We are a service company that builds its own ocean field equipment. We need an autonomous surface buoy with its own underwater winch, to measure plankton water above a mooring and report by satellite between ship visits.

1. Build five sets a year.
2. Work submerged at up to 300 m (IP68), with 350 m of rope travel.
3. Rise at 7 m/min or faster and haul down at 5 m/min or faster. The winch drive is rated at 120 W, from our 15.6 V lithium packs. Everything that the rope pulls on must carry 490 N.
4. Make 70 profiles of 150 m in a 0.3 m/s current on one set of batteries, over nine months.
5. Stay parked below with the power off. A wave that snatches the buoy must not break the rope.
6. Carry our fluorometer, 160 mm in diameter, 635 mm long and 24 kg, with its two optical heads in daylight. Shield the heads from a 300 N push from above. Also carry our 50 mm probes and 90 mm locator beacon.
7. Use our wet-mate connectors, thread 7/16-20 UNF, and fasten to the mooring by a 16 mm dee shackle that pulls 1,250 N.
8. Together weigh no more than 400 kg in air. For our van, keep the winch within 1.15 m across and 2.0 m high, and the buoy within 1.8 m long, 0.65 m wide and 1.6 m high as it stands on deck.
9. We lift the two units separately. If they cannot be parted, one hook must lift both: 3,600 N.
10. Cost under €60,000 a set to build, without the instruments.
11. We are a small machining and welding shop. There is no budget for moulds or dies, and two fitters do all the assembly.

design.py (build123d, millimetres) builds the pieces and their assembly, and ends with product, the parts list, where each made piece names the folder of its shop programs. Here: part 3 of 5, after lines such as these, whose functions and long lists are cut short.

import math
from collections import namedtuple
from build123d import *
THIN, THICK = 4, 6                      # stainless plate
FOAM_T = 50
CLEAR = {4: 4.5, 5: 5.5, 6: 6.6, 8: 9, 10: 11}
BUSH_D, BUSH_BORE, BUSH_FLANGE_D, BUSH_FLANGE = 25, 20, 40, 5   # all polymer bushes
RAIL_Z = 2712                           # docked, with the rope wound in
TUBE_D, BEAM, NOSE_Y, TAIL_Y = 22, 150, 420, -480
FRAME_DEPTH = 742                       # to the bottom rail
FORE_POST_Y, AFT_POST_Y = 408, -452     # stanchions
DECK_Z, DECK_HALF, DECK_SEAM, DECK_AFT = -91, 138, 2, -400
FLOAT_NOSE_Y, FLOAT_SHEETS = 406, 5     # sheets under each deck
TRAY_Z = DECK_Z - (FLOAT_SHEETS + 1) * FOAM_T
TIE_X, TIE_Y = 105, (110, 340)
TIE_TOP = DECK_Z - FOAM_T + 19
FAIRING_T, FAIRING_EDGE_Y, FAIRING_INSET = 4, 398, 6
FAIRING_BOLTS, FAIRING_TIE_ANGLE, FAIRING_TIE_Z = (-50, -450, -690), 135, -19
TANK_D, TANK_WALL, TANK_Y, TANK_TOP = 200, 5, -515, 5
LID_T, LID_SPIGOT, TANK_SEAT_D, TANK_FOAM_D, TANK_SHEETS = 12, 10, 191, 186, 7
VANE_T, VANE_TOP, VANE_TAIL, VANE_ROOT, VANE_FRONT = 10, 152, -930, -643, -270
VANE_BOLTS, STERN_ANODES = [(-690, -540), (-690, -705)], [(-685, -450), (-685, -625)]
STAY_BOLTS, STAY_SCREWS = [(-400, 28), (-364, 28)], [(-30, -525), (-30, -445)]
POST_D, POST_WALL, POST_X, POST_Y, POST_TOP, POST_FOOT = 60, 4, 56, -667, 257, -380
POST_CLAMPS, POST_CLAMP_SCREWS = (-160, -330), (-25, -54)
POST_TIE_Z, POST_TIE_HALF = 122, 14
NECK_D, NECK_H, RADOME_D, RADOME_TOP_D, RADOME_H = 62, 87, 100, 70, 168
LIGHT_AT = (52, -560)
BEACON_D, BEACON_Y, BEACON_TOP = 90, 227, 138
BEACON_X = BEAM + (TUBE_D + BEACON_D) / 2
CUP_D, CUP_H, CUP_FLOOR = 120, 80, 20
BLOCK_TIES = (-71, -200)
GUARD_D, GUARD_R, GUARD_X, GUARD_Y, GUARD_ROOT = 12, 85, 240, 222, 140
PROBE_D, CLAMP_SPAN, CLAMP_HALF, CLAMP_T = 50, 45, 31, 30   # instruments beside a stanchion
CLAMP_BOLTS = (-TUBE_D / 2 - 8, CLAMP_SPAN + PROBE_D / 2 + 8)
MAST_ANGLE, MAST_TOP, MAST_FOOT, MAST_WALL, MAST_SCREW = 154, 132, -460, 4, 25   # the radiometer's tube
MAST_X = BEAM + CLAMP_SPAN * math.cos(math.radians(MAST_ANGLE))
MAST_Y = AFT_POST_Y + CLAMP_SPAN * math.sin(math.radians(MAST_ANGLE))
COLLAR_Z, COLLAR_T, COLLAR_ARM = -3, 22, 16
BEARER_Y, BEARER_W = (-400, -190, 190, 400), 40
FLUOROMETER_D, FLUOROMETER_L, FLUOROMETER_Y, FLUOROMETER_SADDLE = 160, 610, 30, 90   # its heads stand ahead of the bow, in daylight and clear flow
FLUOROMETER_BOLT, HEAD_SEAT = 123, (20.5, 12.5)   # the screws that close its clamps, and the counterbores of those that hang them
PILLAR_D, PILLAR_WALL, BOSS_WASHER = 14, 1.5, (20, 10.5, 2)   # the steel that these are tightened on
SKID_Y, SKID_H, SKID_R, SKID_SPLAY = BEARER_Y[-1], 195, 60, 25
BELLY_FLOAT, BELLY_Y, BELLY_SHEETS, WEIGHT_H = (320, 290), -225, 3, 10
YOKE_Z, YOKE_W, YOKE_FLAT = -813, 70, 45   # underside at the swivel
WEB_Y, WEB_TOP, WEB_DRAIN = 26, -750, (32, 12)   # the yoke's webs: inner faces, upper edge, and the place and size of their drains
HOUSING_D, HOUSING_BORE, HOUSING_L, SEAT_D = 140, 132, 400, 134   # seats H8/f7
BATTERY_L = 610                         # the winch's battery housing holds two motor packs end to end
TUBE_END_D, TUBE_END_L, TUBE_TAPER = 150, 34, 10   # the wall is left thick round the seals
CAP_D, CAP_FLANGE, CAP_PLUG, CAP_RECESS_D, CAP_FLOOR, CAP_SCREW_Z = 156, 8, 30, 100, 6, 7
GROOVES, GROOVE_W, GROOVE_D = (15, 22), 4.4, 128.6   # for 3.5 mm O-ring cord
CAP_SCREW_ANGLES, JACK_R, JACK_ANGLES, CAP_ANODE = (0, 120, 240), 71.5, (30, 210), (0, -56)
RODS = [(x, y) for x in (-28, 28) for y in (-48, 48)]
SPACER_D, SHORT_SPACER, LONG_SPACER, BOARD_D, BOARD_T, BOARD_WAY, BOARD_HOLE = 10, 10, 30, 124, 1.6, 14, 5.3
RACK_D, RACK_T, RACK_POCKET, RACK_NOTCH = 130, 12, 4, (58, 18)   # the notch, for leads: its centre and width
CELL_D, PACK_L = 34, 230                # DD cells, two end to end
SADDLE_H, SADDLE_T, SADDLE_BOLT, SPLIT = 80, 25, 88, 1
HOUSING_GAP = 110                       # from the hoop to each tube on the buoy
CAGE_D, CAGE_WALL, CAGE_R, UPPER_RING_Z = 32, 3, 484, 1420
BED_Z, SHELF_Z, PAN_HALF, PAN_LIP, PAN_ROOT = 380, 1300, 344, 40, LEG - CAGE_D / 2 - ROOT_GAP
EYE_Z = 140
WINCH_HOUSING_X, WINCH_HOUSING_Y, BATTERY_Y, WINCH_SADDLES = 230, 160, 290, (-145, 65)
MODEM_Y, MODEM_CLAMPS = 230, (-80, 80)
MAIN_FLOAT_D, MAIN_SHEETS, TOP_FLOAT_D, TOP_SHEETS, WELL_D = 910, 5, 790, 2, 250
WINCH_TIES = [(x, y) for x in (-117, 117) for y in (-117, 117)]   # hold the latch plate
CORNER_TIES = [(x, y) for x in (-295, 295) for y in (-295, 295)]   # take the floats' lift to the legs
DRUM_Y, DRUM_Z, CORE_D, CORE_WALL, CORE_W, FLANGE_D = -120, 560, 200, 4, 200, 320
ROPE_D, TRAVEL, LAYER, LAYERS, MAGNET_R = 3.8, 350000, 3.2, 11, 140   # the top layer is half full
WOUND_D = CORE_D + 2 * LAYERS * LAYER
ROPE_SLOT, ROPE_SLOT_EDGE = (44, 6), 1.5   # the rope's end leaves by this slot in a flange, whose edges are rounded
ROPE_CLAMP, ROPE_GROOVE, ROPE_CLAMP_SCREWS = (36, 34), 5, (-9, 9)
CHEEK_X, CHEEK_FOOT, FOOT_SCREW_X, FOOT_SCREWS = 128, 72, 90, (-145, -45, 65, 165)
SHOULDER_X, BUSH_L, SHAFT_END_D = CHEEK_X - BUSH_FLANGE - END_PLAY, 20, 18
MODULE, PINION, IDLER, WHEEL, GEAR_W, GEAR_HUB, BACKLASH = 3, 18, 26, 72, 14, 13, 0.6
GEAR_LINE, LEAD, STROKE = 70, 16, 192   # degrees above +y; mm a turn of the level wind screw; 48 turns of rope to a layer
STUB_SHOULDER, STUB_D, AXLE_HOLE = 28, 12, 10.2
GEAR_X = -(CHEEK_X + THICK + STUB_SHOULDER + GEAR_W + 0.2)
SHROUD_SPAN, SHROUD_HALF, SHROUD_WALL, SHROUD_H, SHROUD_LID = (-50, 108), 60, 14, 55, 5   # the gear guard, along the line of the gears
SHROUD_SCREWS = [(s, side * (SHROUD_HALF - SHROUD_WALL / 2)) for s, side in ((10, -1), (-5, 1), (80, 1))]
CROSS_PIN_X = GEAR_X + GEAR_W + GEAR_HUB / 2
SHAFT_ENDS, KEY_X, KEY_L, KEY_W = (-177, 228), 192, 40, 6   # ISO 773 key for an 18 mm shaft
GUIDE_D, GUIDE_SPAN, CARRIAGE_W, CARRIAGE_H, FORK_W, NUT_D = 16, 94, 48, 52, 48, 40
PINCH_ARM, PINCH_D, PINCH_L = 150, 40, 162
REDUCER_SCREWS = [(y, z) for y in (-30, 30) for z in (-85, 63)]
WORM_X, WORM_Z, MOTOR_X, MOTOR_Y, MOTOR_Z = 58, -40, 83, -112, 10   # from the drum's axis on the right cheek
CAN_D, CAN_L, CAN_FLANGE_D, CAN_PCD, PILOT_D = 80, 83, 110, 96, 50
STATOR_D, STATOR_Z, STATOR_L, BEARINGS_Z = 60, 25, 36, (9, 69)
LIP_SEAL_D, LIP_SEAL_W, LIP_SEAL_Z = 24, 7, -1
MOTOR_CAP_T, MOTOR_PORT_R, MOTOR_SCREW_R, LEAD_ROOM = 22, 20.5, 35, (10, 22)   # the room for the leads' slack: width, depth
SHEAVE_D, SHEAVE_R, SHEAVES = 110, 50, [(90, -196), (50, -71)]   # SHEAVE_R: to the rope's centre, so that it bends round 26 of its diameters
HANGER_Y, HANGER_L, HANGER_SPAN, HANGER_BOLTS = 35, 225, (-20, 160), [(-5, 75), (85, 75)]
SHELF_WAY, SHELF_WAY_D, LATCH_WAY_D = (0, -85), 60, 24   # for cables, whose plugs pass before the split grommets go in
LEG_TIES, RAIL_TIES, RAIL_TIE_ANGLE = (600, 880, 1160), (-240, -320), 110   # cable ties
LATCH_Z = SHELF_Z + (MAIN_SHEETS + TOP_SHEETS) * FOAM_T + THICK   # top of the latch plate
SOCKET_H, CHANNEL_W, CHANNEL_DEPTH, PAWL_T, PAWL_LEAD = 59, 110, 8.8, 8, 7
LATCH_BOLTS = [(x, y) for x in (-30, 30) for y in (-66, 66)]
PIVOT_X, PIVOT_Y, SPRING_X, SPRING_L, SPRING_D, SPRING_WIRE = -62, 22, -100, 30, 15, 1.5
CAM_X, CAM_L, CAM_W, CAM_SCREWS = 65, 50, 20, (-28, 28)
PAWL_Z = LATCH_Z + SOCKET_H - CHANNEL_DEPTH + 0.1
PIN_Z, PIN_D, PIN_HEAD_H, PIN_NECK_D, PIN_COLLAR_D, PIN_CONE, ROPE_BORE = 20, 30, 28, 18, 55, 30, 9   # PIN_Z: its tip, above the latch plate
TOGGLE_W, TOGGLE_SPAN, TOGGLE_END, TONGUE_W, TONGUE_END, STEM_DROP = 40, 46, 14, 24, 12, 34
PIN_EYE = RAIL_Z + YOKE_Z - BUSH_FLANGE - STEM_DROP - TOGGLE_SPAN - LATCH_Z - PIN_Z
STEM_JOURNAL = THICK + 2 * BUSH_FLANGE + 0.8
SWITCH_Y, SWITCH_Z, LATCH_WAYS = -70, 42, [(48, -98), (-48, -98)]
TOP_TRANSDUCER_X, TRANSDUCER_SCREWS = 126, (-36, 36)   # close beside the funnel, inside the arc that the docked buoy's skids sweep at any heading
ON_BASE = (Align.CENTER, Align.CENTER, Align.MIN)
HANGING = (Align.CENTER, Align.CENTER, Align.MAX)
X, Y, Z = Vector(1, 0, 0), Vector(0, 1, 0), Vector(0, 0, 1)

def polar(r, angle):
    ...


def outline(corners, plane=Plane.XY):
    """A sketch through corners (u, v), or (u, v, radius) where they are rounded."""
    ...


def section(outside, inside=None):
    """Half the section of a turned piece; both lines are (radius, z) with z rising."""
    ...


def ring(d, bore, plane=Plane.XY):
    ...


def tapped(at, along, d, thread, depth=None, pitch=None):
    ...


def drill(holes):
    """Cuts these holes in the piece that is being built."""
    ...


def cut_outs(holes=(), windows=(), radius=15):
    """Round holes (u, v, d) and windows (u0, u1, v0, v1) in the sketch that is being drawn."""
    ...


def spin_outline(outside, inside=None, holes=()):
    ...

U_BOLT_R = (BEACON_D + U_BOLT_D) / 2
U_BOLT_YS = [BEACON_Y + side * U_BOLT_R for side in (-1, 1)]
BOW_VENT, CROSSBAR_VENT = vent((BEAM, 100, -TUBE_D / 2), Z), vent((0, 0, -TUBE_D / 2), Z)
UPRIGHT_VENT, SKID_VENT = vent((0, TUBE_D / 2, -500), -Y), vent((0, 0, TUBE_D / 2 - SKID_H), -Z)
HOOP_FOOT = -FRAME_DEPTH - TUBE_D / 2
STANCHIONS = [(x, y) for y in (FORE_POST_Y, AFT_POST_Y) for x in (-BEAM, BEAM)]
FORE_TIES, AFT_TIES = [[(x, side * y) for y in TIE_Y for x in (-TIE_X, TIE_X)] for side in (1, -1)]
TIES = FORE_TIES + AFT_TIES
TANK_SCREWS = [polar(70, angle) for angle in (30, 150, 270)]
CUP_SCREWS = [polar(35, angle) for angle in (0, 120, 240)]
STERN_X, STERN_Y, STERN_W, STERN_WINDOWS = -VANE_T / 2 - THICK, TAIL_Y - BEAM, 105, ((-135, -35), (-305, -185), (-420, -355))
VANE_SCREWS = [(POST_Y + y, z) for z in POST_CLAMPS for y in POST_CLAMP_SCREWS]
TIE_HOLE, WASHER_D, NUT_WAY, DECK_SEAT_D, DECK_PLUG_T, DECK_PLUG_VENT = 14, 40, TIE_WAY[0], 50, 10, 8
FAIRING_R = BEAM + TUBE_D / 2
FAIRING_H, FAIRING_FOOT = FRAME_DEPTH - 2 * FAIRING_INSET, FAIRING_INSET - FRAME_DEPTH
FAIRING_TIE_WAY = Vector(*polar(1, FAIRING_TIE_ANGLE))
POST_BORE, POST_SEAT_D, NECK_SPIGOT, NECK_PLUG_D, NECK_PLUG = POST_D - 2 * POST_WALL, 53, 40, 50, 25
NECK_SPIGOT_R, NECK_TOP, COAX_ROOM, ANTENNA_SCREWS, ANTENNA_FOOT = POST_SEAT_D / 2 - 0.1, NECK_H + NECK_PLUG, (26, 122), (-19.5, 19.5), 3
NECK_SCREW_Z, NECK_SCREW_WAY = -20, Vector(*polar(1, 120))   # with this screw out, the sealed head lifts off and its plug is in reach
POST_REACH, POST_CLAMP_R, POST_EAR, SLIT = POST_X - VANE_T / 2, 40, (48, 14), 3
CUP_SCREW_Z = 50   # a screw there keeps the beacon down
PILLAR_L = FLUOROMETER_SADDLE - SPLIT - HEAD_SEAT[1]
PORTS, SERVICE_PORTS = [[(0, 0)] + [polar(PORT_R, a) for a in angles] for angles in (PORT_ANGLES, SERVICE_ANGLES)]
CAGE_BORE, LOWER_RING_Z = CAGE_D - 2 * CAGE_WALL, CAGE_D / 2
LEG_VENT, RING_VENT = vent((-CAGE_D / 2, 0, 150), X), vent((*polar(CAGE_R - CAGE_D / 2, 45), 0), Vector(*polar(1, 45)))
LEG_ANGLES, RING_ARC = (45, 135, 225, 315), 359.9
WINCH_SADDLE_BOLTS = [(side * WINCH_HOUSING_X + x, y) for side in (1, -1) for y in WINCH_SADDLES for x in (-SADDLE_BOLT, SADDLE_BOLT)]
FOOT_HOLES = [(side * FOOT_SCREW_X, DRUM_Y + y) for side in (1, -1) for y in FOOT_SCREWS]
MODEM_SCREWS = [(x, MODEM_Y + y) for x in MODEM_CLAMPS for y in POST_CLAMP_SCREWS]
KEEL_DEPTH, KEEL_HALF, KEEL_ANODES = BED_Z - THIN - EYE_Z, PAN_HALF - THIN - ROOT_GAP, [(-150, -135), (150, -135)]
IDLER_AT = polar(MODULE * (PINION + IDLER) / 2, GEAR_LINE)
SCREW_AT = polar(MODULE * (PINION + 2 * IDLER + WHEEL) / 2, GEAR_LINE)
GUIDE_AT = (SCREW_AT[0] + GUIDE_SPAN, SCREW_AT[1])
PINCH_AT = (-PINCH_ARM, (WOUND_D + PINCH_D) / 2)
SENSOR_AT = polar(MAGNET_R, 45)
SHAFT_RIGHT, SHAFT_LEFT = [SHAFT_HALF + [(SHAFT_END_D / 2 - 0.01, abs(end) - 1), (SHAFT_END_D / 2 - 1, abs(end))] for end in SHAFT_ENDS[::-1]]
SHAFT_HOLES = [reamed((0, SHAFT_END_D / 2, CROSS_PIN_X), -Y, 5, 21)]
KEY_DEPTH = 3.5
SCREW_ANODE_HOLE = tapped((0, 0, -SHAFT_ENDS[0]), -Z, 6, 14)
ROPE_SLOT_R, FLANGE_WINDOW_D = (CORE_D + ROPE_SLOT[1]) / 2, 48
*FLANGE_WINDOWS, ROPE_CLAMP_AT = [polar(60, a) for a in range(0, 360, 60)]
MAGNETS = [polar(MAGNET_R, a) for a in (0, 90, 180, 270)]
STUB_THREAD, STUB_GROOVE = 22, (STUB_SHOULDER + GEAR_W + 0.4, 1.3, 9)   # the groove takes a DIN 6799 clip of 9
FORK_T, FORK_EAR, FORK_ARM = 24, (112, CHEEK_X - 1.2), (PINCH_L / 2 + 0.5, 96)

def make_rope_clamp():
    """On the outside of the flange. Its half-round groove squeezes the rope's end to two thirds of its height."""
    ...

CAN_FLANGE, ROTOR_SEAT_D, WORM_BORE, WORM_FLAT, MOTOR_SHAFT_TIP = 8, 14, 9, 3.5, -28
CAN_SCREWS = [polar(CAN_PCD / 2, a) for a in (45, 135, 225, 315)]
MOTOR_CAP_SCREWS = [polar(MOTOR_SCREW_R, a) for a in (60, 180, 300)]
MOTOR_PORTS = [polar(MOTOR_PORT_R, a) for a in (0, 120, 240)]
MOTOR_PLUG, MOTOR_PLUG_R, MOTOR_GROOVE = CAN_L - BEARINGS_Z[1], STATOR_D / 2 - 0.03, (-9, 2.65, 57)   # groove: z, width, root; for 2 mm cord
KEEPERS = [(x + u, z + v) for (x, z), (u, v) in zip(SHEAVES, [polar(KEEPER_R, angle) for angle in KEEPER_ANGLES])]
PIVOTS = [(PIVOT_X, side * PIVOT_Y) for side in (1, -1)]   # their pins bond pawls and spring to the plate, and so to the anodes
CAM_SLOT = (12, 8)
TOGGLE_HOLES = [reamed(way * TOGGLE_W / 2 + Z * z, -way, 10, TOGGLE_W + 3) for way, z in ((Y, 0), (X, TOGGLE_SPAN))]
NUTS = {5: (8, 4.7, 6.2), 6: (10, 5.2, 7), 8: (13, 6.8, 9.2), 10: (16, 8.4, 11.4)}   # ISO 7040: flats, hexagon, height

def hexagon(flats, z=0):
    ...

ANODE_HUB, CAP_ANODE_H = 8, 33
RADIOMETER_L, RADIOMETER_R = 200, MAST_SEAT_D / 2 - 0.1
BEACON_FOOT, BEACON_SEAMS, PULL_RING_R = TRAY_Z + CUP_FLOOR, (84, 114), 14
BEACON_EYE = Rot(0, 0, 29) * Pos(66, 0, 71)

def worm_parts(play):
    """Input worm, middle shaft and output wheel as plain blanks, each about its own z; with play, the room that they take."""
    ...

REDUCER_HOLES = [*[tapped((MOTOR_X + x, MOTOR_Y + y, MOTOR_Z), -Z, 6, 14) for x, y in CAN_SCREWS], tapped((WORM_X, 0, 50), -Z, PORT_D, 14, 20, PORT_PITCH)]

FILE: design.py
WORM_PLACES = [Pos(MOTOR_X, MOTOR_Y, MOTOR_Z), Location(Plane((WORM_X, 0, WORM_Z), z_dir=Y)), Location(Plane.YZ)]


def make_reducer_case():
    with BuildPart() as part:
        with BuildSketch(Plane.YZ):
            add(outline([(-45, -98, 12), (45, -98, 12), (45, 76, 12), (-45, 76, 12)]))
            cut_outs([(y, z, CLEAR[6]) for y, z in REDUCER_SCREWS])
        extrude(amount=8)
        extrude(ring(70, 0, Plane.YZ), 22)
        extrude(outline([(-50, -72, 10), (50, -72, 10), (50, 50, 40), (-50, 50, 40)], Plane.YZ.offset(22)), 72)
        extrude(outline([(-147, -72, 10), (-40, -72), (-40, -12), (-147, -12, 10)], Plane.YZ.offset(32)), 72)
        with Locations(WORM_PLACES[0]):
            Cylinder(30, 30, align=HANGING)
            Cylinder(CAN_FLANGE_D / 2, 14, align=HANGING)
            add(spin_outline([(PILOT_D / 2, -4), (PILOT_D / 2, 0)]), mode=Mode.SUBTRACT)
            add(spin_outline([(31.4, -1.5), (31.4, 0)], [(28.6, -1.5), (28.6, 0)]), mode=Mode.SUBTRACT)
        drill(REDUCER_HOLES)
        extrude(ring(34, 0, Plane.YZ), 22, mode=Mode.SUBTRACT)
        for place, room in zip(WORM_PLACES, worm_parts(0.4)):
            add(place * room, mode=Mode.SUBTRACT)
    return part.part


def make_reducer_worm():
    with BuildPart() as part:
        add(worm_parts(0)[0])
        with BuildSketch():
            Circle(WORM_BORE / 2)
            split(bisect_by=Plane((WORM_FLAT + 0.02, 0, 0), z_dir=-X))
        extrude(amount=MOTOR_SHAFT_TIP - 1, mode=Mode.SUBTRACT)
    return part.part


def make_reducer_middle_shaft():
    return worm_parts(0)[1]


def make_reducer_wheel():
    """The nut sets its torque limiter: a wave that snatches the buoy draws rope off at 490 to 640 N."""
    with BuildPart() as part:
        add(worm_parts(0)[2])
        extrude(ring(30, 0, Plane.XY.offset(94)), 1)
        extrude(hexagon(41, 95), 10)
        Cylinder(SHAFT_END_D / 2, 105, align=ON_BASE, mode=Mode.SUBTRACT)
        Box(SHAFT_END_D / 2 + 2.8, KEY_W, 105, align=(Align.MIN, Align.CENTER, Align.MIN), mode=Mode.SUBTRACT)
    return part.part


def make_level_screw():
    """It runs in acetal, so its free end carries an anode of its own, which the nut shares through its follower."""
    return spin_outline([(r, -z) for r, z in SHAFT_LEFT[::-1]] + SHAFT_LEFT, holes=[*SHAFT_HOLES, SCREW_ANODE_HOLE])


def make_level_nut():
    return spin_outline([(NUT_D / 2, -20), (NUT_D / 2, 20)], [(BUSH_D / 2 + 0.05, -20), (BUSH_D / 2 + 0.05, 20)], [tapped((0, -NUT_D / 2, 0), Y, 5, 7.5)])


def make_latch_motor():
    with BuildPart() as part:
        with BuildSketch():
            Circle(35)
            cut_outs([(0, y, CLEAR[5]) for y in CAM_SCREWS])
        extrude(amount=-6)
        revolve(section([(5, -125), (5, -112), (20, -112), (22.5, -109), (22.5, -6)]), Axis.Z)
        Cylinder(6.05, 20, align=HANGING, mode=Mode.SUBTRACT)
    return part.part


def make_latch_motor_shaft():
    step = PAWL_Z - LATCH_Z + THICK
    with BuildPart() as part:
        revolve(section([(6, -19.9), (6, step)]), Axis.Z)
        with BuildSketch(Plane.XY.offset(step)):
            SlotOverall(CAM_SLOT[0] - 0.06, CAM_SLOT[1] - 0.06)
        extrude(amount=PAWL_T)
    return part.part


def make_rope():
    """The drum holds 370 m in 504 turns, so the whole travel leaves 31 dead turns on the core.
    The first turn lies against the right flange; the end slants through its slot to the clamp."""
    (x, y), outside, run = ROPE_CLAMP_AT, CORE_W + THIN + ROPE_D / 2, ROPE_SLOT[0] / 2
    with BuildPart() as part:
        revolve(section([(WOUND_D / 2 - LAYER, 0), (WOUND_D / 2 - LAYER, CORE_W / 2), (WOUND_D / 2, CORE_W / 2), (WOUND_D / 2, CORE_W)], [(CORE_D / 2, 0), (CORE_D / 2, CORE_W)]), Axis.Z)
        start, bend = Vector(ROPE_SLOT_R, run + 4, CORE_W - 3), Vector(ROPE_SLOT_R, 4 - run, outside)
        with BuildLine() as end:
            FilletPolyline(start, bend, (ROPE_SLOT_R, y, outside), (0, y, outside), radius=25)
        sweep(ring(ROPE_D, 0, Plane(start, z_dir=bend - start)), end.line)
        add(Pos(x, y, CORE_W + THIN) * make_rope_clamp(), mode=Mode.SUBTRACT)
    return part.part


# ================================================================ where each copy stands
def facing(point, way, x_dir=None):
    """A place whose z points this way: a screw's head, a nut and a plug lie on that side."""
    return Location(Plane(origin=point, x_dir=x_dir, z_dir=way))


def halves(x, y, z):
    """The upper and the lower saddle round an axis along y."""
    return [facing((x, y + SADDLE_T / 2, z), -Y, X), facing((x, y - SADDLE_T / 2, z), Y, X)]


def rail_side(side, angle):
    """The way from a bottom rail's axis, so many degrees up from outboard."""
    out, up = polar(1, angle)
    return Vector(side * out, 0, up)


def on_cap(cap, spots):
    return [cap * Pos(x, y, -CAP_FLANGE) * FLIP for x, y in spots]


def layers(count, place):
    return [place * Pos(0, 0, k * FOAM_T) for k in range(count)]


FLIP, ABOUT = Rot(180, 0, 0), Rot(0, 0, 180)
BUOY = Pos(0, 0, RAIL_Z)
BEARER_Z = THICK / 2 - FRAME_DEPTH
HOUSING_Z, FLUOROMETER_Z, WINCH_HOUSING_Z = BEARER_Z + SADDLE_H, TRAY_Z - THIN - FLUOROMETER_SADDLE, BED_Z - THIN - SADDLE_H
POST, BEACON, TANK = BUOY * Pos(POST_X, POST_Y), BUOY * Pos(BEACON_X, BEACON_Y), BUOY * Pos(0, TANK_Y)
PROBE_Z, TRANSDUCER_Z = -510, -560      # their connectors
PROBE_CLAMPS = [BUOY * Pos(x, y, z) * Rot(0, 0, angle) for x, y, z, angle in (
    (BEAM, AFT_POST_Y, MAST_FOOT + 15, MAST_ANGLE), (-BEAM, 0, PROBE_Z - 95, 90), (BEAM, 0, PROBE_Z - 95, -90), (-BEAM, AFT_POST_Y, TRANSDUCER_Z - 70, 180))]
# The buoy's controller and battery, then the winch's; the last is rolled over, so that its anode passes under the bed's lip
HOUSINGS = [BUOY * facing((0, -HOUSING_GAP, HOUSING_Z), -Y, X), BUOY * facing((0, HOUSING_GAP, HOUSING_Z), Y, X),
            facing((WINCH_HOUSING_X, WINCH_HOUSING_Y, WINCH_HOUSING_Z), -Y, X), facing((-WINCH_HOUSING_X, BATTERY_Y, WINCH_HOUSING_Z), -Y, -X)]
CAPS = [place for housing, length in zip(HOUSINGS, [HOUSING_L] * 3 + [BATTERY_L]) for place in (housing, housing * Pos(0, 0, length) * FLIP)]
BOARD_Z = CAP_PLUG + SHORT_SPACER + LONG_SPACER   # a hand's room under each board and pack, for the plugs
CARDS_Z = [BOARD_Z + k * (BOARD_T + LONG_SPACER) for k in (1, 2, 3)]
RACKS = [housing * Pos(0, 0, z) for housing, z in zip(HOUSINGS[1:], (BOARD_Z, CARDS_Z[0], BOARD_Z))]
BUOY_PORTS, WINCH_PORTS = on_cap(CAPS[0], PORTS), on_cap(CAPS[4], PORTS)
ARMING_PORTS, DATA_PORTS, FAR_PORTS = zip(*[on_cap(CAPS[k], SERVICE_PORTS[1:]) for k in (1, 5)])
PACK_Z, ROD_ROOT = RACK_T - RACK_POCKET, CAP_PLUG - 10
RACK_L = 2 * PACK_Z + PACK_L
RACK_TOP = Pos(0, 0, RACK_L)
RACKS += [RACKS[-1] * RACK_TOP]
LINE = Vector(0, *polar(1, GEAR_LINE))
DRUM, IDLER_AXIS, SCREW, GUIDE, PINCH = [facing((0, DRUM_Y + u, DRUM_Z + v), X, LINE) for u, v in ((0, 0), IDLER_AT, SCREW_AT, GUIDE_AT, PINCH_AT)]
OUTSIDE = CHEEK_X + THICK
ROPE_ANCHOR = DRUM * Pos(*ROPE_CLAMP_AT, CORE_W / 2 + THIN)
REDUCER = Pos(OUTSIDE, DRUM_Y, DRUM_Z)
MOTOR = REDUCER * WORM_PLACES[0]
MOTOR_TOP = [MOTOR * Pos(x, y, CAN_L + MOTOR_CAP_T) for x, y in MOTOR_PORTS]
CARRIAGE = Pos(SCREW.position - Z * CARRIAGE_H / 2)
CARRIAGE_AXLE = facing((SHEAVE_R, 0, SCREW.position.Z), -Y)
PINCH_ROLLER_AXIS = facing(PINCH.position + Y * PINCH_ARM, X)
HANGER = Pos(0, 0, SHELF_Z - THIN)

SHEAVE_AXLES = [HANGER * facing((x, HANGER_Y, z), -Y, X) for x, z in SHEAVES]
KEEPER_SEATS = [HANGER * facing((x, HANGER_Y, z), -Y) for x, z in KEEPERS]
STUBS = [IDLER_AXIS * Pos(0, 0, -OUTSIDE) * FLIP, *SHEAVE_AXLES]
LATCH, PIN = Pos(0, 0, LATCH_Z), Pos(0, 0, LATCH_Z + PIN_Z)
TOGGLE, STEM = PIN * Pos(0, 0, PIN_EYE), BUOY * Pos(0, 0, YOKE_Z - BUSH_FLANGE)
TOGGLE_BOLTS = [TOGGLE * facing(hole.at, -hole.along) for hole in TOGGLE_HOLES]
BELLY_Z = TRAY_Z - THIN - BELLY_SHEETS * FOAM_T
BELLY_SEATS = [BUOY * Pos(x, y, BELLY_Z) * FLIP for x, y in AFT_TIES]
CORNER_SEATS = [Pos(x, y, SHELF_Z + MAIN_SHEETS * FOAM_T) for x, y in CORNER_TIES]
BUOY_SADDLE_BOLTS = [BUOY * Pos(side * SADDLE_BOLT, y, BEARER_Z - THICK) * FLIP for y in BEARER_Y for side in (-1, 1)]
BUOY_SADDLES = [halves(0, y, RAIL_Z + HOUSING_Z) for y in BEARER_Y]
WINCH_HANGERS = [halves(side * WINCH_HOUSING_X, y, WINCH_HOUSING_Z) for side in (1, -1) for y in WINCH_SADDLES]
FLUOROMETER_HANGERS = [halves(0, y, RAIL_Z + FLUOROMETER_Z) for y in TIE_Y]
PILLAR_FEET = [BUOY * Pos(x, y, TRAY_Z - THIN - PILLAR_L) for x, y in FORE_TIES]
MODEM = facing((150, MODEM_Y, BED_Z + POST_REACH), X)

AT = {
    # buoy frame
    "Hoop": [BUOY], "Crossbar": [BUOY], "Yoke": [BUOY],
    "Hoop leg": [BUOY * Pos(x, 0) for x in (-BEAM, BEAM)], "Leg cap": [BUOY * Pos(x, 0, HOOP_FOOT) * FLIP for x in (-BEAM, BEAM)],
    "Yoke web": [BUOY * facing((0, side * WEB_Y, 0), Y * side, X * -side) for side in (-1, 1)],
    "Fore bow": [BUOY], "Bottom bow": [BUOY * Pos(0, 0, -FRAME_DEPTH)],
    "Aft bow": [BUOY * Pos(0, 0, z) * ABOUT for z in (0, -FRAME_DEPTH)],
    "Stanchion": [BUOY * Pos(x, y) for x, y in STANCHIONS[:2]], "Aft stanchion": [BUOY * Pos(x, y) for x, y in STANCHIONS[2:]],
    "Rail sleeve": [BUOY * facing((BEAM - TUBE_D / 2, y, 0), X) for y in U_BOLT_YS],
    "Stanchion sleeve": [BUOY * facing((x - TUBE_D / 2, y, z), X) for x, y in STANCHIONS[:2] for z in FAIRING_BOLTS],
    "Tray": [BUOY * Pos(0, 0, TRAY_Z)], "Tie boss": [BUOY * Pos(x, y, TRAY_Z - THIN) for x, y in TIES],
    "Bearer": [BUOY * Pos(0, y, BEARER_Z - THICK) for y in BEARER_Y],
    "Stern plate": [BUOY * facing((STERN_X, 0, 0), X, Y)],
    "Stern knee": [BUOY * Pos(0, 0, z - THICK / 2) for z in (0, -FRAME_DEPTH)],
    "Skid": [BUOY * Pos(side * BEAM, 0, -FRAME_DEPTH) * Rot(0, -side * SKID_SPLAY, 0) for side in (-1, 1)],
    "Nose guard": [BUOY * Pos(0, 0, TRAY_Z - THIN - GUARD_D / 2)],
    "Beacon guard": [BUOY * Pos(GUARD_X, GUARD_Y, -(TUBE_D + GUARD_D) / 2) * Rot(0, 0, -90)],
    "Swivel bush": [BUOY * Pos(0, 0, YOKE_Z), BUOY * Pos(0, 0, YOKE_Z + THICK) * FLIP],
    # floats
    "Fore float sheet": layers(FLOAT_SHEETS, BUOY * Pos(0, 0, TRAY_Z)),
    "Aft float sheet": layers(FLOAT_SHEETS, BUOY * Pos(0, 0, TRAY_Z) * ABOUT),
    "Fore deck": [BUOY * Pos(0, 0, DECK_Z - FOAM_T)], "Aft deck": [BUOY * Pos(0, 0, DECK_Z - FOAM_T) * ABOUT],
    "Belly float": layers(BELLY_SHEETS, BUOY * Pos(0, 0, BELLY_Z)),
    "Tie rod": [BUOY * Pos(x, y, TIE_TOP) for x, y in FORE_TIES], "Aft tie rod": [BUOY * Pos(x, y, TIE_TOP) for x, y in AFT_TIES],
    "Tie washer": [*[BUOY * Pos(x, y, DECK_Z - FOAM_T) for x, y in TIES], *BELLY_SEATS, *CORNER_SEATS],
    "Deck plug": [BUOY * Pos(x, y, DECK_Z - DECK_PLUG_T) for x, y in TIES],
    "Tie nut": [*[BUOY * Pos(x, y, DECK_Z - FOAM_T + THIN) for x, y in TIES], *[seat * Pos(0, 0, THIN) for seat in BELLY_SEATS]],
    # swivel and toggle
    "Swivel stem": [STEM], "Swivel washer": [STEM * Pos(0, 0, STEM_JOURNAL)],
    "Swivel nut": [STEM * Pos(0, 0, STEM_JOURNAL + THICK)], "Nut anode": [STEM * Pos(0, 0, STEM_JOURNAL + THICK + NUTS[10][2])],
    "Toggle": [TOGGLE], "Toggle bolt": TOGGLE_BOLTS, "Toggle nut": [bolt * Pos(0, 0, -TOGGLE_W) * FLIP for bolt in TOGGLE_BOLTS],
    "Thimble": [TOGGLE * facing((0, 0, 0), Y)],
    # fairing, tank, vane
    "Nose fairing": [BUOY * Pos(0, NOSE_Y, FAIRING_FOOT)],
    "Fairing tie": [BUOY * facing(FAIRING_TIE_WAY * BEAM + Y * NOSE_Y, FAIRING_TIE_WAY.cross(Z), FAIRING_TIE_WAY)],
    "Fairing screw": [BUOY * facing((side * (FAIRING_R + FAIRING_T), FORE_POST_Y, z), X * side) for side in (-1, 1) for z in FAIRING_BOLTS],
    "Fairing nut": [BUOY * facing((side * (BEAM - TUBE_D / 2), FORE_POST_Y, z), X * -side) for side in (-1, 1) for z in FAIRING_BOLTS],
    "Tank floor": [TANK * Pos(0, 0, TRAY_Z + LID_T) * FLIP], "Tank shell": [TANK * Pos(0, 0, TRAY_Z + LID_T)], "Tank lid": [TANK * Pos(0, 0, TANK_TOP - LID_T)],
    "Tank float": layers(TANK_SHEETS, TANK * Pos(0, 0, TRAY_Z + LID_T + LID_SPIGOT)),
    "Tray screw": [*[TANK * Pos(x, y, TRAY_Z - THIN) * FLIP for x, y in TANK_SCREWS], *[BEACON * Pos(x, y, TRAY_Z - THIN) * FLIP for x, y in CUP_SCREWS]],
    "Vane": [BUOY * facing((-VANE_T / 2, 0, 0), X, Y)], "Vane stay": [BUOY],
    "Stay screw": [BUOY * Pos(x, y, TANK_TOP + THIN) for x, y in STAY_SCREWS],
    "Eye bolt": [BUOY * facing((VANE_T / 2, y, z), X, Z) for y, z in STAY_BOLTS], "Vane bolt": [BUOY * facing((STERN_X, y, z), -X) for y, z in VANE_BOLTS],
    "Vane screw": [BUOY * facing((STERN_X, y, z), -X) for y, z in VANE_SCREWS],
    "Anode": [*[BUOY * facing((STERN_X, y, z), -X) for y, z in STERN_ANODES], *[facing((side * THICK / 2, y, BED_Z - THIN + z), X * side) for side in (-1, 1) for y, z in KEEL_ANODES]],
    "Vane nut": [*[BUOY * facing((VANE_T / 2, y, z), X) for y, z in VANE_BOLTS], *[BUOY * facing((-VANE_T / 2 - THIN, y, z), -X) for y, z in STAY_BOLTS]],
    # post and beacon
    "Post": [POST * Pos(0, 0, POST_FOOT)], "Radome neck": [POST * Pos(0, 0, POST_TOP)], "Radome": [POST * Pos(0, 0, POST_TOP + NECK_H)],
    "Neck screw": [POST * facing(NECK_SCREW_WAY * POST_D / 2 + Z * (POST_TOP + NECK_SCREW_Z), NECK_SCREW_WAY)],
    "Antenna": [POST * Pos(0, 0, POST_TOP + NECK_TOP)], "Antenna screw": [POST * Pos(x, 0, POST_TOP + NECK_TOP + ANTENNA_FOOT) for x in ANTENNA_SCREWS],
    "Post tie": [POST * Pos(0, 0, POST_TIE_Z) * ABOUT],
    "Post clamp": [*[POST * Pos(0, 0, z - SADDLE_T / 2) for z in POST_CLAMPS], *[facing((x + SADDLE_T / 2, MODEM_Y, BED_Z + POST_REACH), -X, Z) for x in MODEM_CLAMPS]],
    "Beacon": [BEACON], "Beacon ring": [BEACON * BEACON_EYE * Pos(0, 0, -PULL_RING_R - 0.8)], "Beacon float": [BEACON], "Beacon cup": [BEACON * Pos(0, 0, TRAY_Z)], "U-bolt": [BEACON * Rot(0, 0, -90)],
    "Cup screw": [BEACON * facing((BEACON_D / 2 + 20, 0, TRAY_Z + CUP_SCREW_Z), X)], "Cup nut": [BEACON * facing((CUP_D / 2, 0, TRAY_Z + CUP_SCREW_Z), X)],
    "U-bolt nut": [BUOY * facing((BEAM - TUBE_D / 2, BEACON_Y + side * U_BOLT_R, 0), -X) for side in (-1, 1)],
    "Float tie": [BEACON * Pos(0, 0, z) for z in BLOCK_TIES],
    # instruments
    "Light sensor": [BUOY * Pos(*LIGHT_AT, TANK_TOP)],
    "Radiometer mast": [BUOY * Pos(MAST_X, MAST_Y, MAST_FOOT)], "Mast collar": [BUOY * Pos(MAST_X, MAST_Y, COLLAR_Z)],
    "Radiometer": [BUOY * Pos(MAST_X, MAST_Y, MAST_TOP - RADIOMETER_L) * FLIP],
    "Radiometer screw": [BUOY * facing((MAST_X - PROBE_D / 2, MAST_Y, MAST_TOP - MAST_SCREW), -X)],
    "Fender": [BUOY * Pos(BEAM, AFT_POST_Y, -165)],
    "Probe clamp": PROBE_CLAMPS, "Probe saddle": [place * Pos(0, 0, CLAMP_T) * FLIP for place in PROBE_CLAMPS],
    "Probe screw": [place * facing((x, CLAMP_HALF, CLAMP_T / 2), Y) for place in PROBE_CLAMPS for x in CLAMP_BOLTS],
    "CTD": [BUOY * Pos(-BEAM, CLAMP_SPAN, PROBE_Z)], "Oxygen sensor": [BUOY * Pos(BEAM, -CLAMP_SPAN, PROBE_Z)],
    "Transducer": [BUOY * Pos(-BEAM - CLAMP_SPAN, AFT_POST_Y, TRANSDUCER_Z)],
    "Fluorometer": [BUOY * facing((0, FLUOROMETER_Y, FLUOROMETER_Z), -Y, X)],
    "Fluorometer saddle": [upper for upper, lower in FLUOROMETER_HANGERS], "Fluorometer cap": [lower for upper, lower in FLUOROMETER_HANGERS],
    "Saddle pillar": PILLAR_FEET, "Boss washer": [foot * FLIP for foot in PILLAR_FEET], "Boss screw": [foot * FLIP * Pos(0, 0, BOSS_WASHER[2]) for foot in PILLAR_FEET],
    "Fluorometer screw": [BUOY * Pos(side * FLUOROMETER_BOLT, y, FLUOROMETER_Z - FLUOROMETER_SADDLE) * FLIP for y in TIE_Y for side in (-1, 1)],
    # housings
    "Housing tube": HOUSINGS[:3], "Battery tube": HOUSINGS[3:], "Port cap": CAPS[0::4], "Service cap": CAPS[1::4], "End cap": CAPS[2:4] + CAPS[6:],
    "Cap seal": [cap * Pos(0, 0, z + GROOVE_W / 2) for cap in CAPS for z in GROOVES],
    "Cap screw": [cap * facing((*polar(TUBE_END_D / 2, a), CAP_SCREW_Z), polar(1, a)) for cap in CAPS for a in CAP_SCREW_ANGLES],
    "Vent plug": [on_cap(cap, PORTS)[0] for cap in CAPS[1::2]],
    "Cap anode": [on_cap(cap, [CAP_ANODE])[0] for cap in CAPS[1::2]] + [SCREW * Pos(SCREW_ANODE_HOLE.at)],
    "Connector": [*BUOY_PORTS, ARMING_PORTS[0], DATA_PORTS[0], FAR_PORTS[0], on_cap(CAPS[2], PORTS)[0], POST * Pos(0, 0, POST_TOP - NECK_SPIGOT) * FLIP,
                  WINCH_PORTS[1], *WINCH_PORTS[3:], ARMING_PORTS[1], DATA_PORTS[1], FAR_PORTS[1], MOTOR_TOP[1]],
    "Power connector": [WINCH_PORTS[0], WINCH_PORTS[2], on_cap(CAPS[6], PORTS)[0], MOTOR_TOP[0]],
    "Arming plug": ARMING_PORTS, "Dummy plug": DATA_PORTS,
    "Card rod": [HOUSINGS[0] * Pos(x, y, ROD_ROOT + 160) for x, y in RODS], "Controller rod": [HOUSINGS[2] * Pos(x, y, ROD_ROOT + 340) for x, y in RODS],
    "Pack rod": [HOUSINGS[1] * Pos(x, y, ROD_ROOT + 310) for x, y in RODS], "Motor pack rod": [HOUSINGS[3] * Pos(x, y, ROD_ROOT + 550) for x, y in RODS],
    "Short spacer": [housing * Pos(x, y, CAP_PLUG) for housing in HOUSINGS for x, y in RODS] + KEEPER_SEATS,
    "Long spacer": [place * Pos(x, y, -LONG_SPACER) for place in [housing * Pos(0, 0, BOARD_Z) for housing in HOUSINGS] + [HOUSINGS[0] * Pos(0, 0, z) for z in CARDS_Z] + RACKS[1:2]
                    for x, y in RODS] + [seat * Pos(0, 0, SHORT_SPACER) for seat in KEEPER_SEATS],
    "Stack nut": [place * Pos(x, y) for place in [HOUSINGS[0] * Pos(0, 0, CARDS_Z[2] + BOARD_T)] + [RACKS[k] * RACK_TOP for k in (0, 1, 3)] for x, y in RODS],
    **{name: [housing * Pos(0, 0, BOARD_Z + BOARD_T) * FLIP * ABOUT] for name, housing in zip(("Buoy board", "Winch board"), HOUSINGS[::2])},
    **{name: [HOUSINGS[0] * Pos(0, 0, z)] for name, z in zip(("Acoustic modem card", "Logger card", "Satellite modem card"), CARDS_Z)},
    "Pack rack": [place for rack in RACKS for place in (rack, rack * RACK_TOP * FLIP)],
    "System pack": [RACKS[0] * Pos(-CELL_D, 0, PACK_Z)], "Fluorometer pack": [RACKS[0] * Pos(CELL_D / 2, 0, PACK_Z)],
    "Winch pack": [rack * Pos(0, 0, PACK_Z) for rack in RACKS[1:]],
    "Housing saddle": [lower for upper, lower in BUOY_SADDLES] + [upper for upper, lower in WINCH_HANGERS],
    "Saddle cap": [upper for upper, lower in BUOY_SADDLES] + [lower for upper, lower in WINCH_HANGERS],
    "Saddle screw": BUOY_SADDLE_BOLTS[2:] + [Pos(x, y, BED_Z) for x, y in WINCH_SADDLE_BOLTS],
    "Trim weight": BUOY_SADDLE_BOLTS[:2], "Weight screw": [bolt * Pos(0, 0, WEIGHT_H) for bolt in BUOY_SADDLE_BOLTS[:2]],
    # winch cage and floats
    "Cage ring": [Pos(0, 0, z) * Rot(0, 0, LEG_ANGLES[0]) for z in (LOWER_RING_Z, UPPER_RING_Z)],
    "Cage leg": [Rot(0, 0, a) * Pos(CAGE_R, 0, LOWER_RING_Z) for a in LEG_ANGLES],
    "Lifting lug": [Rot(0, 0, a) * facing((CAGE_R, THICK / 2, UPPER_RING_Z), -Y, X) for a in LEG_ANGLES],
    "Winch bed": [Pos(0, 0, BED_Z)], "Float shelf": [Pos(0, 0, SHELF_Z)], "Keel": [facing((-THICK / 2, 0, BED_Z - THIN), X, Y)],
    "Eye bush": [facing((side * THICK / 2, 0, EYE_Z), X * -side) for side in (1, -1)],
    "Shackle": [Pos(0, 0, EYE_Z - 0.5)], "Shackle pin": [facing((29.5, 0, EYE_Z - 0.5), X)],
    "Main float sheet": layers(MAIN_SHEETS, Pos(0, 0, SHELF_Z)), "Top float sheet": layers(TOP_SHEETS, Pos(0, 0, SHELF_Z + MAIN_SHEETS * FOAM_T)),
    "Winch tie rod": [LATCH * Pos(x, y, 15) for x, y in WINCH_TIES], "Corner rod": [seat * Pos(0, 0, 20) for seat in CORNER_SEATS],
    "Winch tie nut": [*[place * Pos(x, y) for place in (HANGER * FLIP, LATCH) for x, y in WINCH_TIES],
                      *[HANGER * FLIP * Pos(x, y) for x, y in CORNER_TIES], *[seat * Pos(0, 0, THIN) for seat in CORNER_SEATS]],
    "Modem": [MODEM], "Modem screw": [Pos(x, y, BED_Z - THIN) * FLIP for x, y in MODEM_SCREWS],
    # drum
    "Drive cheek": [Pos(CHEEK_X, DRUM_Y, DRUM_Z)], "Gear cheek": [Pos(-CHEEK_X, DRUM_Y, DRUM_Z)],
    "Foot screw": [Pos(x, y, BED_Z - THIN) * FLIP for x, y in FOOT_HOLES],
    "Drum bush": [axis * turn * Pos(0, 0, CHEEK_X) for turn in (Pos(), FLIP) for axis in (DRUM, SCREW)],
    "Drum shaft": [DRUM], "Drum core": [DRUM * Pos(0, 0, -CORE_W / 2)], "Rope": [DRUM * Pos(0, 0, -CORE_W / 2)],
    "Drum flange": [DRUM * Pos(0, 0, z) for z in (CORE_W / 2, -CORE_W / 2 - THIN)],
    "Rope clamp": [ROPE_ANCHOR], "Rope clamp screw": [ROPE_ANCHOR * Pos(0, y, THICK) for y in ROPE_CLAMP_SCREWS],
    "Magnet": [DRUM * Pos(x, y, CORE_W / 2) for x, y in MAGNETS],
    "Key": [DRUM * Pos(SHAFT_END_D / 2 - KEY_DEPTH, 0, KEY_X)],
    "Drum sensor": [facing((CORE_W / 2 + THIN + 3, DRUM_Y + SENSOR_AT[0], DRUM_Z + SENSOR_AT[1]), X)],
    "Sensor nut": [REDUCER * facing((0, *SENSOR_AT), X), LATCH * facing((0, SWITCH_Y, SWITCH_Z), -Y)],
    # drive
    "Reducer case": [REDUCER], "Reducer worm": [MOTOR], "Reducer middle shaft": [REDUCER * WORM_PLACES[1]], "Reducer wheel": [DRUM * Pos(0, 0, OUTSIDE)],
    "Reducer screw": [REDUCER * facing((8, y, z), X) for y, z in REDUCER_SCREWS],
    "Motor can": [MOTOR], "Motor shaft": [MOTOR], "Motor cap": [MOTOR * Pos(0, 0, CAN_L)],
    "Stator": [MOTOR * Pos(0, 0, STATOR_Z)], "Rotor": [MOTOR * Pos(0, 0, STATOR_Z)],
    "Bearing inner ring": [MOTOR * Pos(0, 0, z) for z in BEARINGS_Z], "Bearing outer ring": [MOTOR * Pos(0, 0, z) for z in BEARINGS_Z],
    "Can seal": [MOTOR * Pos(0, 0, -0.75)], "Motor cap seal": [MOTOR * Pos(0, 0, CAN_L + MOTOR_GROOVE[0] + MOTOR_GROOVE[1] / 2)],
    "Can screw": [MOTOR * Pos(x, y, CAN_FLANGE) for x, y in CAN_SCREWS],
    "Motor cap screw": [MOTOR * Pos(x, y, CAN_L + MOTOR_CAP_T) for x, y in MOTOR_CAP_SCREWS],
    "Lip seal": [MOTOR * Pos(0, 0, LIP_SEAL_Z)], "Compensator": [MOTOR_TOP[2], REDUCER * Pos(REDUCER_HOLES[-1].at)],
    # level wind and pinch roller
    "Drum pinion": [DRUM * Pos(0, 0, GEAR_X)], "Idler gear": [IDLER_AXIS * Pos(0, 0, GEAR_X) * Rot(0, 0, 180 / IDLER)], "Screw gear": [SCREW * Pos(0, 0, GEAR_X)],
    "Gear guard": [DRUM * Pos(0, 0, -OUTSIDE - SHROUD_H)], "Guard screw": [DRUM * Pos(x, y, -OUTSIDE - SHROUD_H) * FLIP for x, y in SHROUD_SCREWS],
    "Cross pin": [axis * facing((0, -17.5, CROSS_PIN_X), Y) for axis in (DRUM, SCREW)],
    "Stub axle": STUBS[:2], "Load pin": STUBS[2:], "Axle nut": [seat * Pos(0, 0, -THICK) * FLIP for seat in STUBS],
    "Clip": [seat * Pos(0, 0, STUB_GROOVE[0] + 0.1) for seat in STUBS],
    "Level screw": [SCREW], "Level nut": [facing(SCREW.position, X, Y)], "Carriage": [CARRIAGE], "Nut screw": [CARRIAGE * FLIP],
    "Roller pin": [CARRIAGE_AXLE * Pos(0, 0, -FORK_W / 2)],
    "Guide rod": [GUIDE, PINCH], "Rod screw": [axis * turn * Pos(0, 0, OUTSIDE) for turn in (Pos(), FLIP) for axis in (GUIDE, PINCH)],
    "Pinch fork": [Pos(PINCH.position - Z * FORK_T / 2)], "Pinch roller": [PINCH_ROLLER_AXIS],
    "Pinch pin": [PINCH_ROLLER_AXIS * turn * Pos(0, 0, -FORK_ARM[1]) for turn in (Pos(), FLIP)],
    # tension sensor
    "Sheave hanger": [HANGER], "Sheave": [CARRIAGE_AXLE * Pos(0, 0, -GEAR_W / 2), *[axle * Pos(0, 0, STUB_SHOULDER + 0.2) for axle in SHEAVE_AXLES]],
    "Hanger screw": [HANGER * Pos(x, y, -THICK) * FLIP for x, y in HANGER_BOLTS], "Hanger nut": [Pos(x, y, SHELF_Z) for x, y in HANGER_BOLTS],
    "Keeper screw": [seat * Pos(0, 0, SHORT_SPACER + LONG_SPACER) for seat in KEEPER_SEATS], "Keeper nut": [seat * Pos(0, 0, -THICK) * FLIP for seat in KEEPER_SEATS],
    # latch
    "Latch plate": [LATCH], "Latch socket": [LATCH], "Funnel": [LATCH * Pos(0, 0, SOCKET_H)], "Docking pin": [PIN],
    "Latch screw": [LATCH * Pos(x, y, -THICK) * FLIP for x, y in LATCH_BOLTS],
    "Pawl": [Pos(*PIVOTS[0], PAWL_Z)], "Counter pawl": [Pos(*PIVOTS[1], PAWL_Z)],
    "Pawl pin": [Pos(x, y, PAWL_Z + PAWL_T - 65) for x, y in PIVOTS],
    "Latch spring": [facing((SPRING_X, -SPRING_L / 2, PAWL_Z + PAWL_T / 2), Y)], "Latch cam": [Pos(CAM_X, 0, PAWL_Z)],
    "Latch motor": [LATCH * Pos(CAM_X, 0, -THICK)], "Latch motor shaft": [LATCH * Pos(CAM_X, 0, -THICK)],
    "Latch motor screw": [LATCH * Pos(CAM_X, y, -THICK - 6) * FLIP for y in CAM_SCREWS],
    "Dock switch": [LATCH * facing((0, -PIN_D / 2 - 1, SWITCH_Z), -Y)],
    "Top transducer": [LATCH * Pos(TOP_TRANSDUCER_X, 0)], "Transducer screw": [LATCH * Pos(TOP_TRANSDUCER_X, y, 6) for y in TRANSDUCER_SCREWS],
    # cable ways
    "Grommet": [LATCH * Pos(x, y) for x, y in LATCH_WAYS], "Shelf grommet": [Pos(*SHELF_WAY, SHELF_Z)],
    "Leg tie": [Rot(0, 0, a) * Pos(CAGE_R, 0, z) * ABOUT for a in LEG_ANGLES[:2] + LEG_ANGLES[3:] for z in LEG_TIES],
    "Rail tie": [BUOY * facing((side * BEAM, y, -FRAME_DEPTH), Y, rail_side(side, RAIL_TIE_ANGLE)) for side in (1, -1) for y in RAIL_TIES],
}
AT["Plug"] = ([place for k, place in enumerate(AT["Connector"], 1) if k not in (8, 9, 18, 19)] + [MODEM, MODEM * Pos(0, 0, -300) * FLIP]
              + [AT[name][0] for name in ("Fluorometer", "CTD", "Oxygen sensor", "Transducer", "Radiometer")])
VENTS = {"Cage ring": RING_VENT, "Cage leg": LEG_VENT, "Crossbar": CROSSBAR_VENT, "Skid": SKID_VENT,
         **dict.fromkeys(("Fore bow", "Bottom bow", "Aft bow"), BOW_VENT), **dict.fromkeys(("Hoop leg", "Stanchion", "Aft stanchion"), UPRIGHT_VENT)}
AT["Vent pin"] = [place * facing(hole.at, hole.along) for name, hole in VENTS.items() for place in AT[name]]
AT["Power plug"] = AT["Power connector"]
AT["Anode bolt"], AT["Keel bolt"], AT["Anode nut"] = [[place * Pos(0, 0, ANODE_HUB) for place in AT["Anode"][k:k + 2]] for k in (0, 2, 4)]
AT["Anode nut"] += [place * Pos(0, 0, -THICK) * FLIP for place in AT["Anode"][:2]]
AT["Cap anode screw"] = [place * Pos(0, 0, CAP_ANODE_H) for place in AT["Cap anode"]]
AT["Pinch screw"] = [place * facing((POST_EAR[0], -POST_EAR[1], SADDLE_T / 2), -Y) for place in AT["Post clamp"]]
AT["Pinch nut"] = [place * facing((POST_EAR[0], POST_EAR[1], SADDLE_T / 2), Y) for place in AT["Post clamp"]]


def placed(name, piece):
    return [place * piece for place in AT[name]]


# ================================================================ order of assembly
# Screws in tapped metal go in with thread locker, and the shackle's pin is moused. The cables are laid with their plugs; the rope is reeved last.
def each(name, *span):
    """The copies of a piece: all, one by its number, or from one number to another."""
    first, last = (span[0], span[-1]) if span else (1, len(AT[name]))
    return [f"{name}-{k}" for k in range(first, last + 1)]


def axis_of(copy):
    name, number = copy.rsplit("-", 1)
    return AT[name][int(number) - 1].z_axis.direction


def put(copies, way=Z, travel=100):
    return [{"put": copies, "from": tuple(way), "travel": travel}]


def via(copies, *moves):
    return [{"put": copies, "path": [tuple(move) for move in moves]}]


def fit(copies, travel=40):
    """Along their own z, those that share it in one step; a negative travel comes from behind."""
    ways = {}
    for copy in copies:
        ways.setdefault(tuple(round(v, 4) for v in axis_of(copy) * math.copysign(1, travel)), []).append(copy)
    return [step for way, same in ways.items() for step in put(same, way, abs(travel))]


def in_turn(copies, way=Z, travel=100):
    return [step for copy in copies for step in put([copy], way, travel)]


def laid(copies, how):
    return [{"put": copies, "in_place": how}]


def group(name, *steps):
    return [{"group": name, "steps": [step for some in steps for step in some]}]


def members(steps):
    return [copy for step in steps for copy in (members(step["steps"]) if "group" in step else step["put"]) if copy[0] != "@"]


def housing_steps(k, caps, connectors, rods, stack):
    """Housing k, from 0: its stack is built and plugged up on the near cap, and the tube goes over it. The far cap is plugged to its leads, and shut."""
    way, tube = HOUSINGS[k].z_axis.direction, (each("Housing tube") + each("Battery tube"))[k]
    near = put([caps[0]]) + fit(each("Cap seal", 4 * k + 1, 4 * k + 2)) + fit(connectors[0]) + put(rods, way)
    far = group(f"far cap {k + 1}", put([caps[1]]), fit(each("Cap seal", 4 * k + 3, 4 * k + 4)), fit(each("Vent plug", k + 1) + connectors[1] + each("Cap anode", k + 1)),
                fit(each("Cap anode screw", k + 1), 50))
    spacers, nuts = [each(name, 4 * k + 1, 4 * k + 4) for name in ("Short spacer", "Long spacer")], each("Stack nut", 4 * k + 1, 4 * k + 4)
    return group(f"housing {k + 1}", near, *[put(layer, way, BATTERY_L if k == 3 else HOUSING_L) for layer in [*spacers, *stack, nuts, [tube]]],
                 far, put([f"@far cap {k + 1}"], way), fit(each("Cap screw", 6 * k + 1, 6 * k + 6)))


def pack_stack(k, *packs):
    return [each("Pack rack", 2 * k - 1), *[[pack] for pack in packs], each("Pack rack", 2 * k)]


def probe_steps(k, instrument):
    """Clamp k, from 1: the saddle inboard, the instrument, the outer half."""
    way, along = PROBE_CLAMPS[k - 1].y_axis.direction, PROBE_CLAMPS[k - 1].x_axis.direction
    saddle = via(each("Probe saddle", k), -way * 14, -Z * 12, along * 45, way * 300) if k in (2, 3) else put(each("Probe saddle", k), -way, 19)
    return saddle + instrument + put(each("Probe clamp", k), way, 40) + fit(each("Probe screw", 2 * k - 1, 2 * k), 55)


def float_steps(name, way):
    return group(f"{name} float", in_turn(each(f"{name} float sheet") + each(f"{name} deck"))) + via([f"@{name} float"], way * 12, Z * 600)


CAGE = group("cage", put(["Winch bed-1"]), put(["Keel-1"], -Z), *[put([leg], polar(1, a) + (0,)) for leg, a in zip(each("Cage leg"), LEG_ANGLES)],
             put(["Float shelf-1"], Z, 200), put(["Cage ring-1"], -Z), put(["Cage ring-2"]), put(each("Lifting lug")), fit(each("Vent pin", 1, 6), -20))
MOTOR_STEPS = group("motor", put(["Motor can-1"]), put(["Lip seal-1"], -Z), put(["Stator-1"]),
                    group("rotor", put(["Motor shaft-1"]), put(["Rotor-1"]), put(["Bearing inner ring-1", "Bearing outer ring-1"], -Z), put(["Bearing inner ring-2", "Bearing outer ring-2"])),
                    put(["@rotor"], Z, 120), group("motor cap", put(["Motor cap-1"]), put(["Motor cap seal-1"], -Z), fit(["Power connector-4", "Connector-21"])),
                    put(["@motor cap"]), fit(each("Motor cap screw")), fit(["Compensator-1"]))

DRUM_UNIT = group(
    "drum unit", put(["Drive cheek-1"]), fit(each("Drum bush", 1, 2), -40),
    group("drum", put(["Drum shaft-1"]), put(["Drum flange-1"], X, 150), put(["Drum core-1"], -X, 300), put(["Drum flange-2"], -X), fit(each("Magnet")),
          fit(["Rope clamp-1"]), fit(each("Rope clamp screw"))),
    put(["@drum"], -X, 150),
    group("level wind", put(["Carriage-1"]), put(["Sheave-1"]), fit(["Roller pin-1"], 70), put(["Level nut-1", "Level screw-1"], -X, 230), fit(["Nut screw-1"]), put(["Guide rod-1"], X, 200)),
    put(["@level wind"], -X),
    group("pinch", put(["Pinch fork-1"]), put(["Pinch roller-1"]), fit(each("Pinch pin"), -40), put(["Guide rod-2"], X, 280)), put(["@pinch"], -Y, 250),
    group("gear side", put(["Gear cheek-1"]), fit(each("Drum bush", 3, 4), -40), fit(["Stub axle-1"]), fit(["Axle nut-1"])), put(["@gear side"], -X), fit(each("Rod screw")),
    put(["Idler gear-1"], -X), via(["Clip-1"], -LINE * 15, -X * 30), put(["Drum pinion-1", "Screw gear-1"], -X), fit(each("Cross pin")),
    put(["Gear guard-1"], -X), fit(each("Guard screw"), 70), put(["Key-1"], LINE, 20),
    put(["Reducer case-1", "Reducer worm-1", "Reducer middle shaft-1", "Reducer wheel-1"], X, 120), fit(each("Reducer screw"), 100),
    put(["Can seal-1"]), MOTOR_STEPS, put(["@motor"]), fit(each("Can screw")), fit(["Compensator-2"]), fit(["Drum sensor-1"]), fit(["Sensor nut-1"], 60),
    fit(["Cap anode-5"]), fit(["Cap anode screw-5"], 50), laid(["Rope-1"], "wound"))
TENSION_SENSOR = group("tension sensor", put(["Sheave hanger-1"]), fit(["Stub axle-2", "Load pin-1"]), fit(each("Axle nut", 2, 3)), fit(each("Sheave", 2, 3)),
                       put(each("Clip", 2, 3), -X, 15), fit(each("Short spacer", 17, 18), 50), fit(each("Long spacer", 33, 34)), fit(each("Keeper screw"), 60), fit(each("Keeper nut")))
LATCH_UNIT = group("latch", put(["Latch plate-1"]), put(["Latch socket-1"]), put(["Latch motor-1", "Latch motor shaft-1"], -Z), fit(each("Latch motor screw")),
                   put(["Latch cam-1"]), put(["Pawl-1", "Counter pawl-1"]), put(each("Pawl pin")), put(["Latch spring-1"], -X, 40),
                   put(["Funnel-1"], Z, 200), fit(each("Latch screw"), 90), fit(["Dock switch-1"], 80), fit(["Sensor nut-2"], 40),
                   put(["Top transducer-1"]), fit(each("Transducer screw")),
                   [{**put(["Docking pin-1"], Z, 140)[0], "aside": {"Pawl-1": (0, 6, 0), "Counter pawl-1": (0, -6, 0)}}])   # the pawls swing aside on their pivots
WINCH_STEPS = [step for some in (
    CAGE, put(["@cage"]), fit(each("Eye bush"), -20), put(["Shackle-1"], -Z), fit(["Shackle pin-1"], 70),
    fit(each("Anode", 3, 6), 600), fit(each("Keel bolt"), 600), fit(each("Anode nut", 1, 2), 600),
    housing_steps(2, ("Port cap-2", "Service cap-2"), (each("Connector", 13, 17) + each("Power connector", 1, 2), each("Connector", 18, 20)), each("Controller rod"),
                  [["Winch board-1"], each("Long spacer", 29, 32), *pack_stack(2, "Winch pack-1")]),
    housing_steps(3, each("End cap", 3, 4), (["Power connector-3"], []), each("Motor pack rod"), pack_stack(3, "Winch pack-2") + pack_stack(4, "Winch pack-3")),
    put(each("Housing saddle", 5, 8), -Z), put(["@housing 3"], -Z), put(["@housing 4"], -Z), put(each("Saddle cap", 5, 8), -Z), fit(each("Saddle screw", 7, 14), 120),
    DRUM_UNIT, via(["@drum unit"], Z * 30, -Y * 700), fit(each("Foot screw")),
    put(each("Post clamp", 3, 4)), fit(each("Modem screw")), put(["Modem-1"], X, 300), fit(each("Pinch screw", 3, 4), 45), fit(each("Pinch nut", 3, 4)),
    TENSION_SENSOR, via(["@tension sensor"], -Z * 50, Y * 550), via(each("Hanger screw"), -Z * 70, Y * 500), fit(each("Hanger nut")),
    in_turn(each("Main float sheet") + each("Top float sheet"), Z, 200), LATCH_UNIT, put(["@latch"], Z, 200), put(each("Winch tie rod"), Z, 420),
    put(each("Corner rod"), Z, 310), put(each("Tie washer", 13, 16)), fit(each("Winch tie nut")), put(each("Grommet") + ["Shelf grommet-1"], Z, 20),
    fit(each("Plug", 11, 19) + each("Power plug") + ["Arming plug-2", "Dummy plug-2"], 22), laid(each("Leg tie"), "tied")) for step in some]
FORE_BOWS, PINS_OVER_TRAY = ["Fore bow-1", "Bottom bow-1"], ["Vent pin-7", "Vent pin-10"]
FRAME = group("frame", put(["Hoop-1"]), put(["Crossbar-1"], -Z, 200), put(each("Hoop leg"), -Z), put(["Tray-1"], -Z, 400), fit(each("Tie boss")),
              *[put([post], X * math.copysign(1, x)) for post, (x, y) in zip(each("Stanchion") + each("Aft stanchion"), STANCHIONS)],
              put(FORE_BOWS, Y, 600), put(each("Aft bow"), -Y, 600), fit(each("Leg cap")), put(each("Bearer"), -Z),
              group("yoke", put(["Yoke-1"]), put(each("Yoke web"))), put(["@yoke"], -Z), put(["Stern plate-1"], -Y), put(each("Stern knee"), -Y),
              fit(each("Skid"), -100), fit(each("Rail sleeve") + each("Stanchion sleeve")), put(["Beacon guard-1"], X), put(["Nose guard-1"], Y, 200),
              via(PINS_OVER_TRAY, -Z * 40, -Y * 40, X * 400), fit([pin for pin in each("Vent pin")[6:] if pin not in PINS_OVER_TRAY], -20))
SWIVEL = ["Swivel stem-1", "Swivel washer-1", "Swivel nut-1", "Nut anode-1"]
BUOY_STEPS = group(
    "buoy", FRAME, put(["@frame"]), put(["Swivel bush-1"], -Z), via(["Swivel bush-2"], Z * 70, Y * 70, -Z * 400),
    put(SWIVEL[:1], -Z), *[via([copy], Z * 60, Y * 70, -Z * 400) for copy in SWIVEL[1:]],
    housing_steps(0, ("Port cap-1", "Service cap-1"), (each("Connector", 1, 7), each("Connector", 8, 10)), each("Card rod"),
                  [["Buoy board-1"], each("Long spacer", 17, 20), ["Acoustic modem card-1"], each("Long spacer", 21, 24), ["Logger card-1"], each("Long spacer", 25, 28), ["Satellite modem card-1"]]),
    housing_steps(1, each("End cap", 1, 2), (["Connector-11"], []), each("Pack rod"), pack_stack(1, "System pack-1", "Fluorometer pack-1")),
    via(each("Housing saddle", 1, 4), Z * 20, -Y * 25, X * 300), via(["@housing 1"], Z * 90, Y * 1200), via(["@housing 2"], Z * 90, Y * 600),
    via(each("Saddle cap", 1, 4), Z * 80, -Y * 25, X * 300), fit(each("Saddle screw", 1, 6), 120), fit(each("Trim weight")), fit(each("Weight screw"), 160),
    via(each("Plug", 1, 7), Y * 20, Z * 130, X * 400), via(["Plug-9"], -Y * 20, Z * 130, X * 400), via(["Plug-8"], -Y * 20, X * 300),
    put(each("Fluorometer saddle"), -X, 300), via(each("Saddle pillar"), -Z * 100, -X * 400), fit(each("Boss washer"), 400), fit(each("Boss screw"), 400),
    put(each("Fluorometer cap"), -X, 300),
    [{**via(["Fluorometer-1"], -Z * 3, Y * 700)[0], "aside": dict.fromkeys(each("Fluorometer cap"), (0, 0, -3))}],   # under the nose guard, while the caps are loose
    fit(each("Fluorometer screw"), 300), via(["Plug-20"], -Y * 45, X * 400),
    float_steps("Fore", Y), float_steps("Aft", -Y), group("belly float", in_turn(each("Belly float"))), put(["@belly float"], X, 400),
    put(each("Tie rod") + each("Aft tie rod"), Z, 490), fit(each("Tie washer", 1, 12), 55), fit(each("Tie nut"), 55), fit(each("Deck plug"), 20),
    group("tank", put(["Tank floor-1"]), in_turn(each("Tank float")), put(["Tank shell-1"], Z, 400), put(["Tank lid-1"])), put(["@tank"], Z, 450), fit(each("Tray screw", 1, 3), 25),
    put(["Vane stay-1"]), fit(each("Stay screw")), put(["Vane-1"], Z, 800), fit(each("Eye bolt") + each("Vane bolt")), fit(each("Vane nut")),
    fit(each("Anode", 1, 2)), fit(each("Anode bolt")), fit(each("Anode nut", 3, 4)), put(each("Post clamp", 1, 2), X), fit(each("Vane screw")),
    group("antenna", put(["Radome neck-1"]), fit(["Connector-12"]), fit(["Antenna-1"]), fit(each("Antenna screw"), 130), put(["Radome-1"], Z, 150),
          fit(["Plug-10"]), put(["Post-1"], -Z, 130), fit(["Neck screw-1"])),
    put(["@antenna"], Z, 600), fit(each("Pinch screw", 1, 2), 45), fit(each("Pinch nut", 1, 2), 14), laid(["Post tie-1"], "tied"), fit(["Light sensor-1"]),
    group("radiometer", put(["Radiometer-1"]), fit(["Plug-24"]), put(["Radiometer mast-1"], -Z, 300), fit(["Radiometer screw-1"]), put(["Mast collar-1"], -Z, 500)),
    probe_steps(1, put(["@radiometer"], Z, 650)), put(["Fender-1"], X),
    probe_steps(2, put(["CTD-1"], -X)), probe_steps(3, put(["Oxygen sensor-1"], X)), probe_steps(4, put(["Transducer-1"], -Y)),
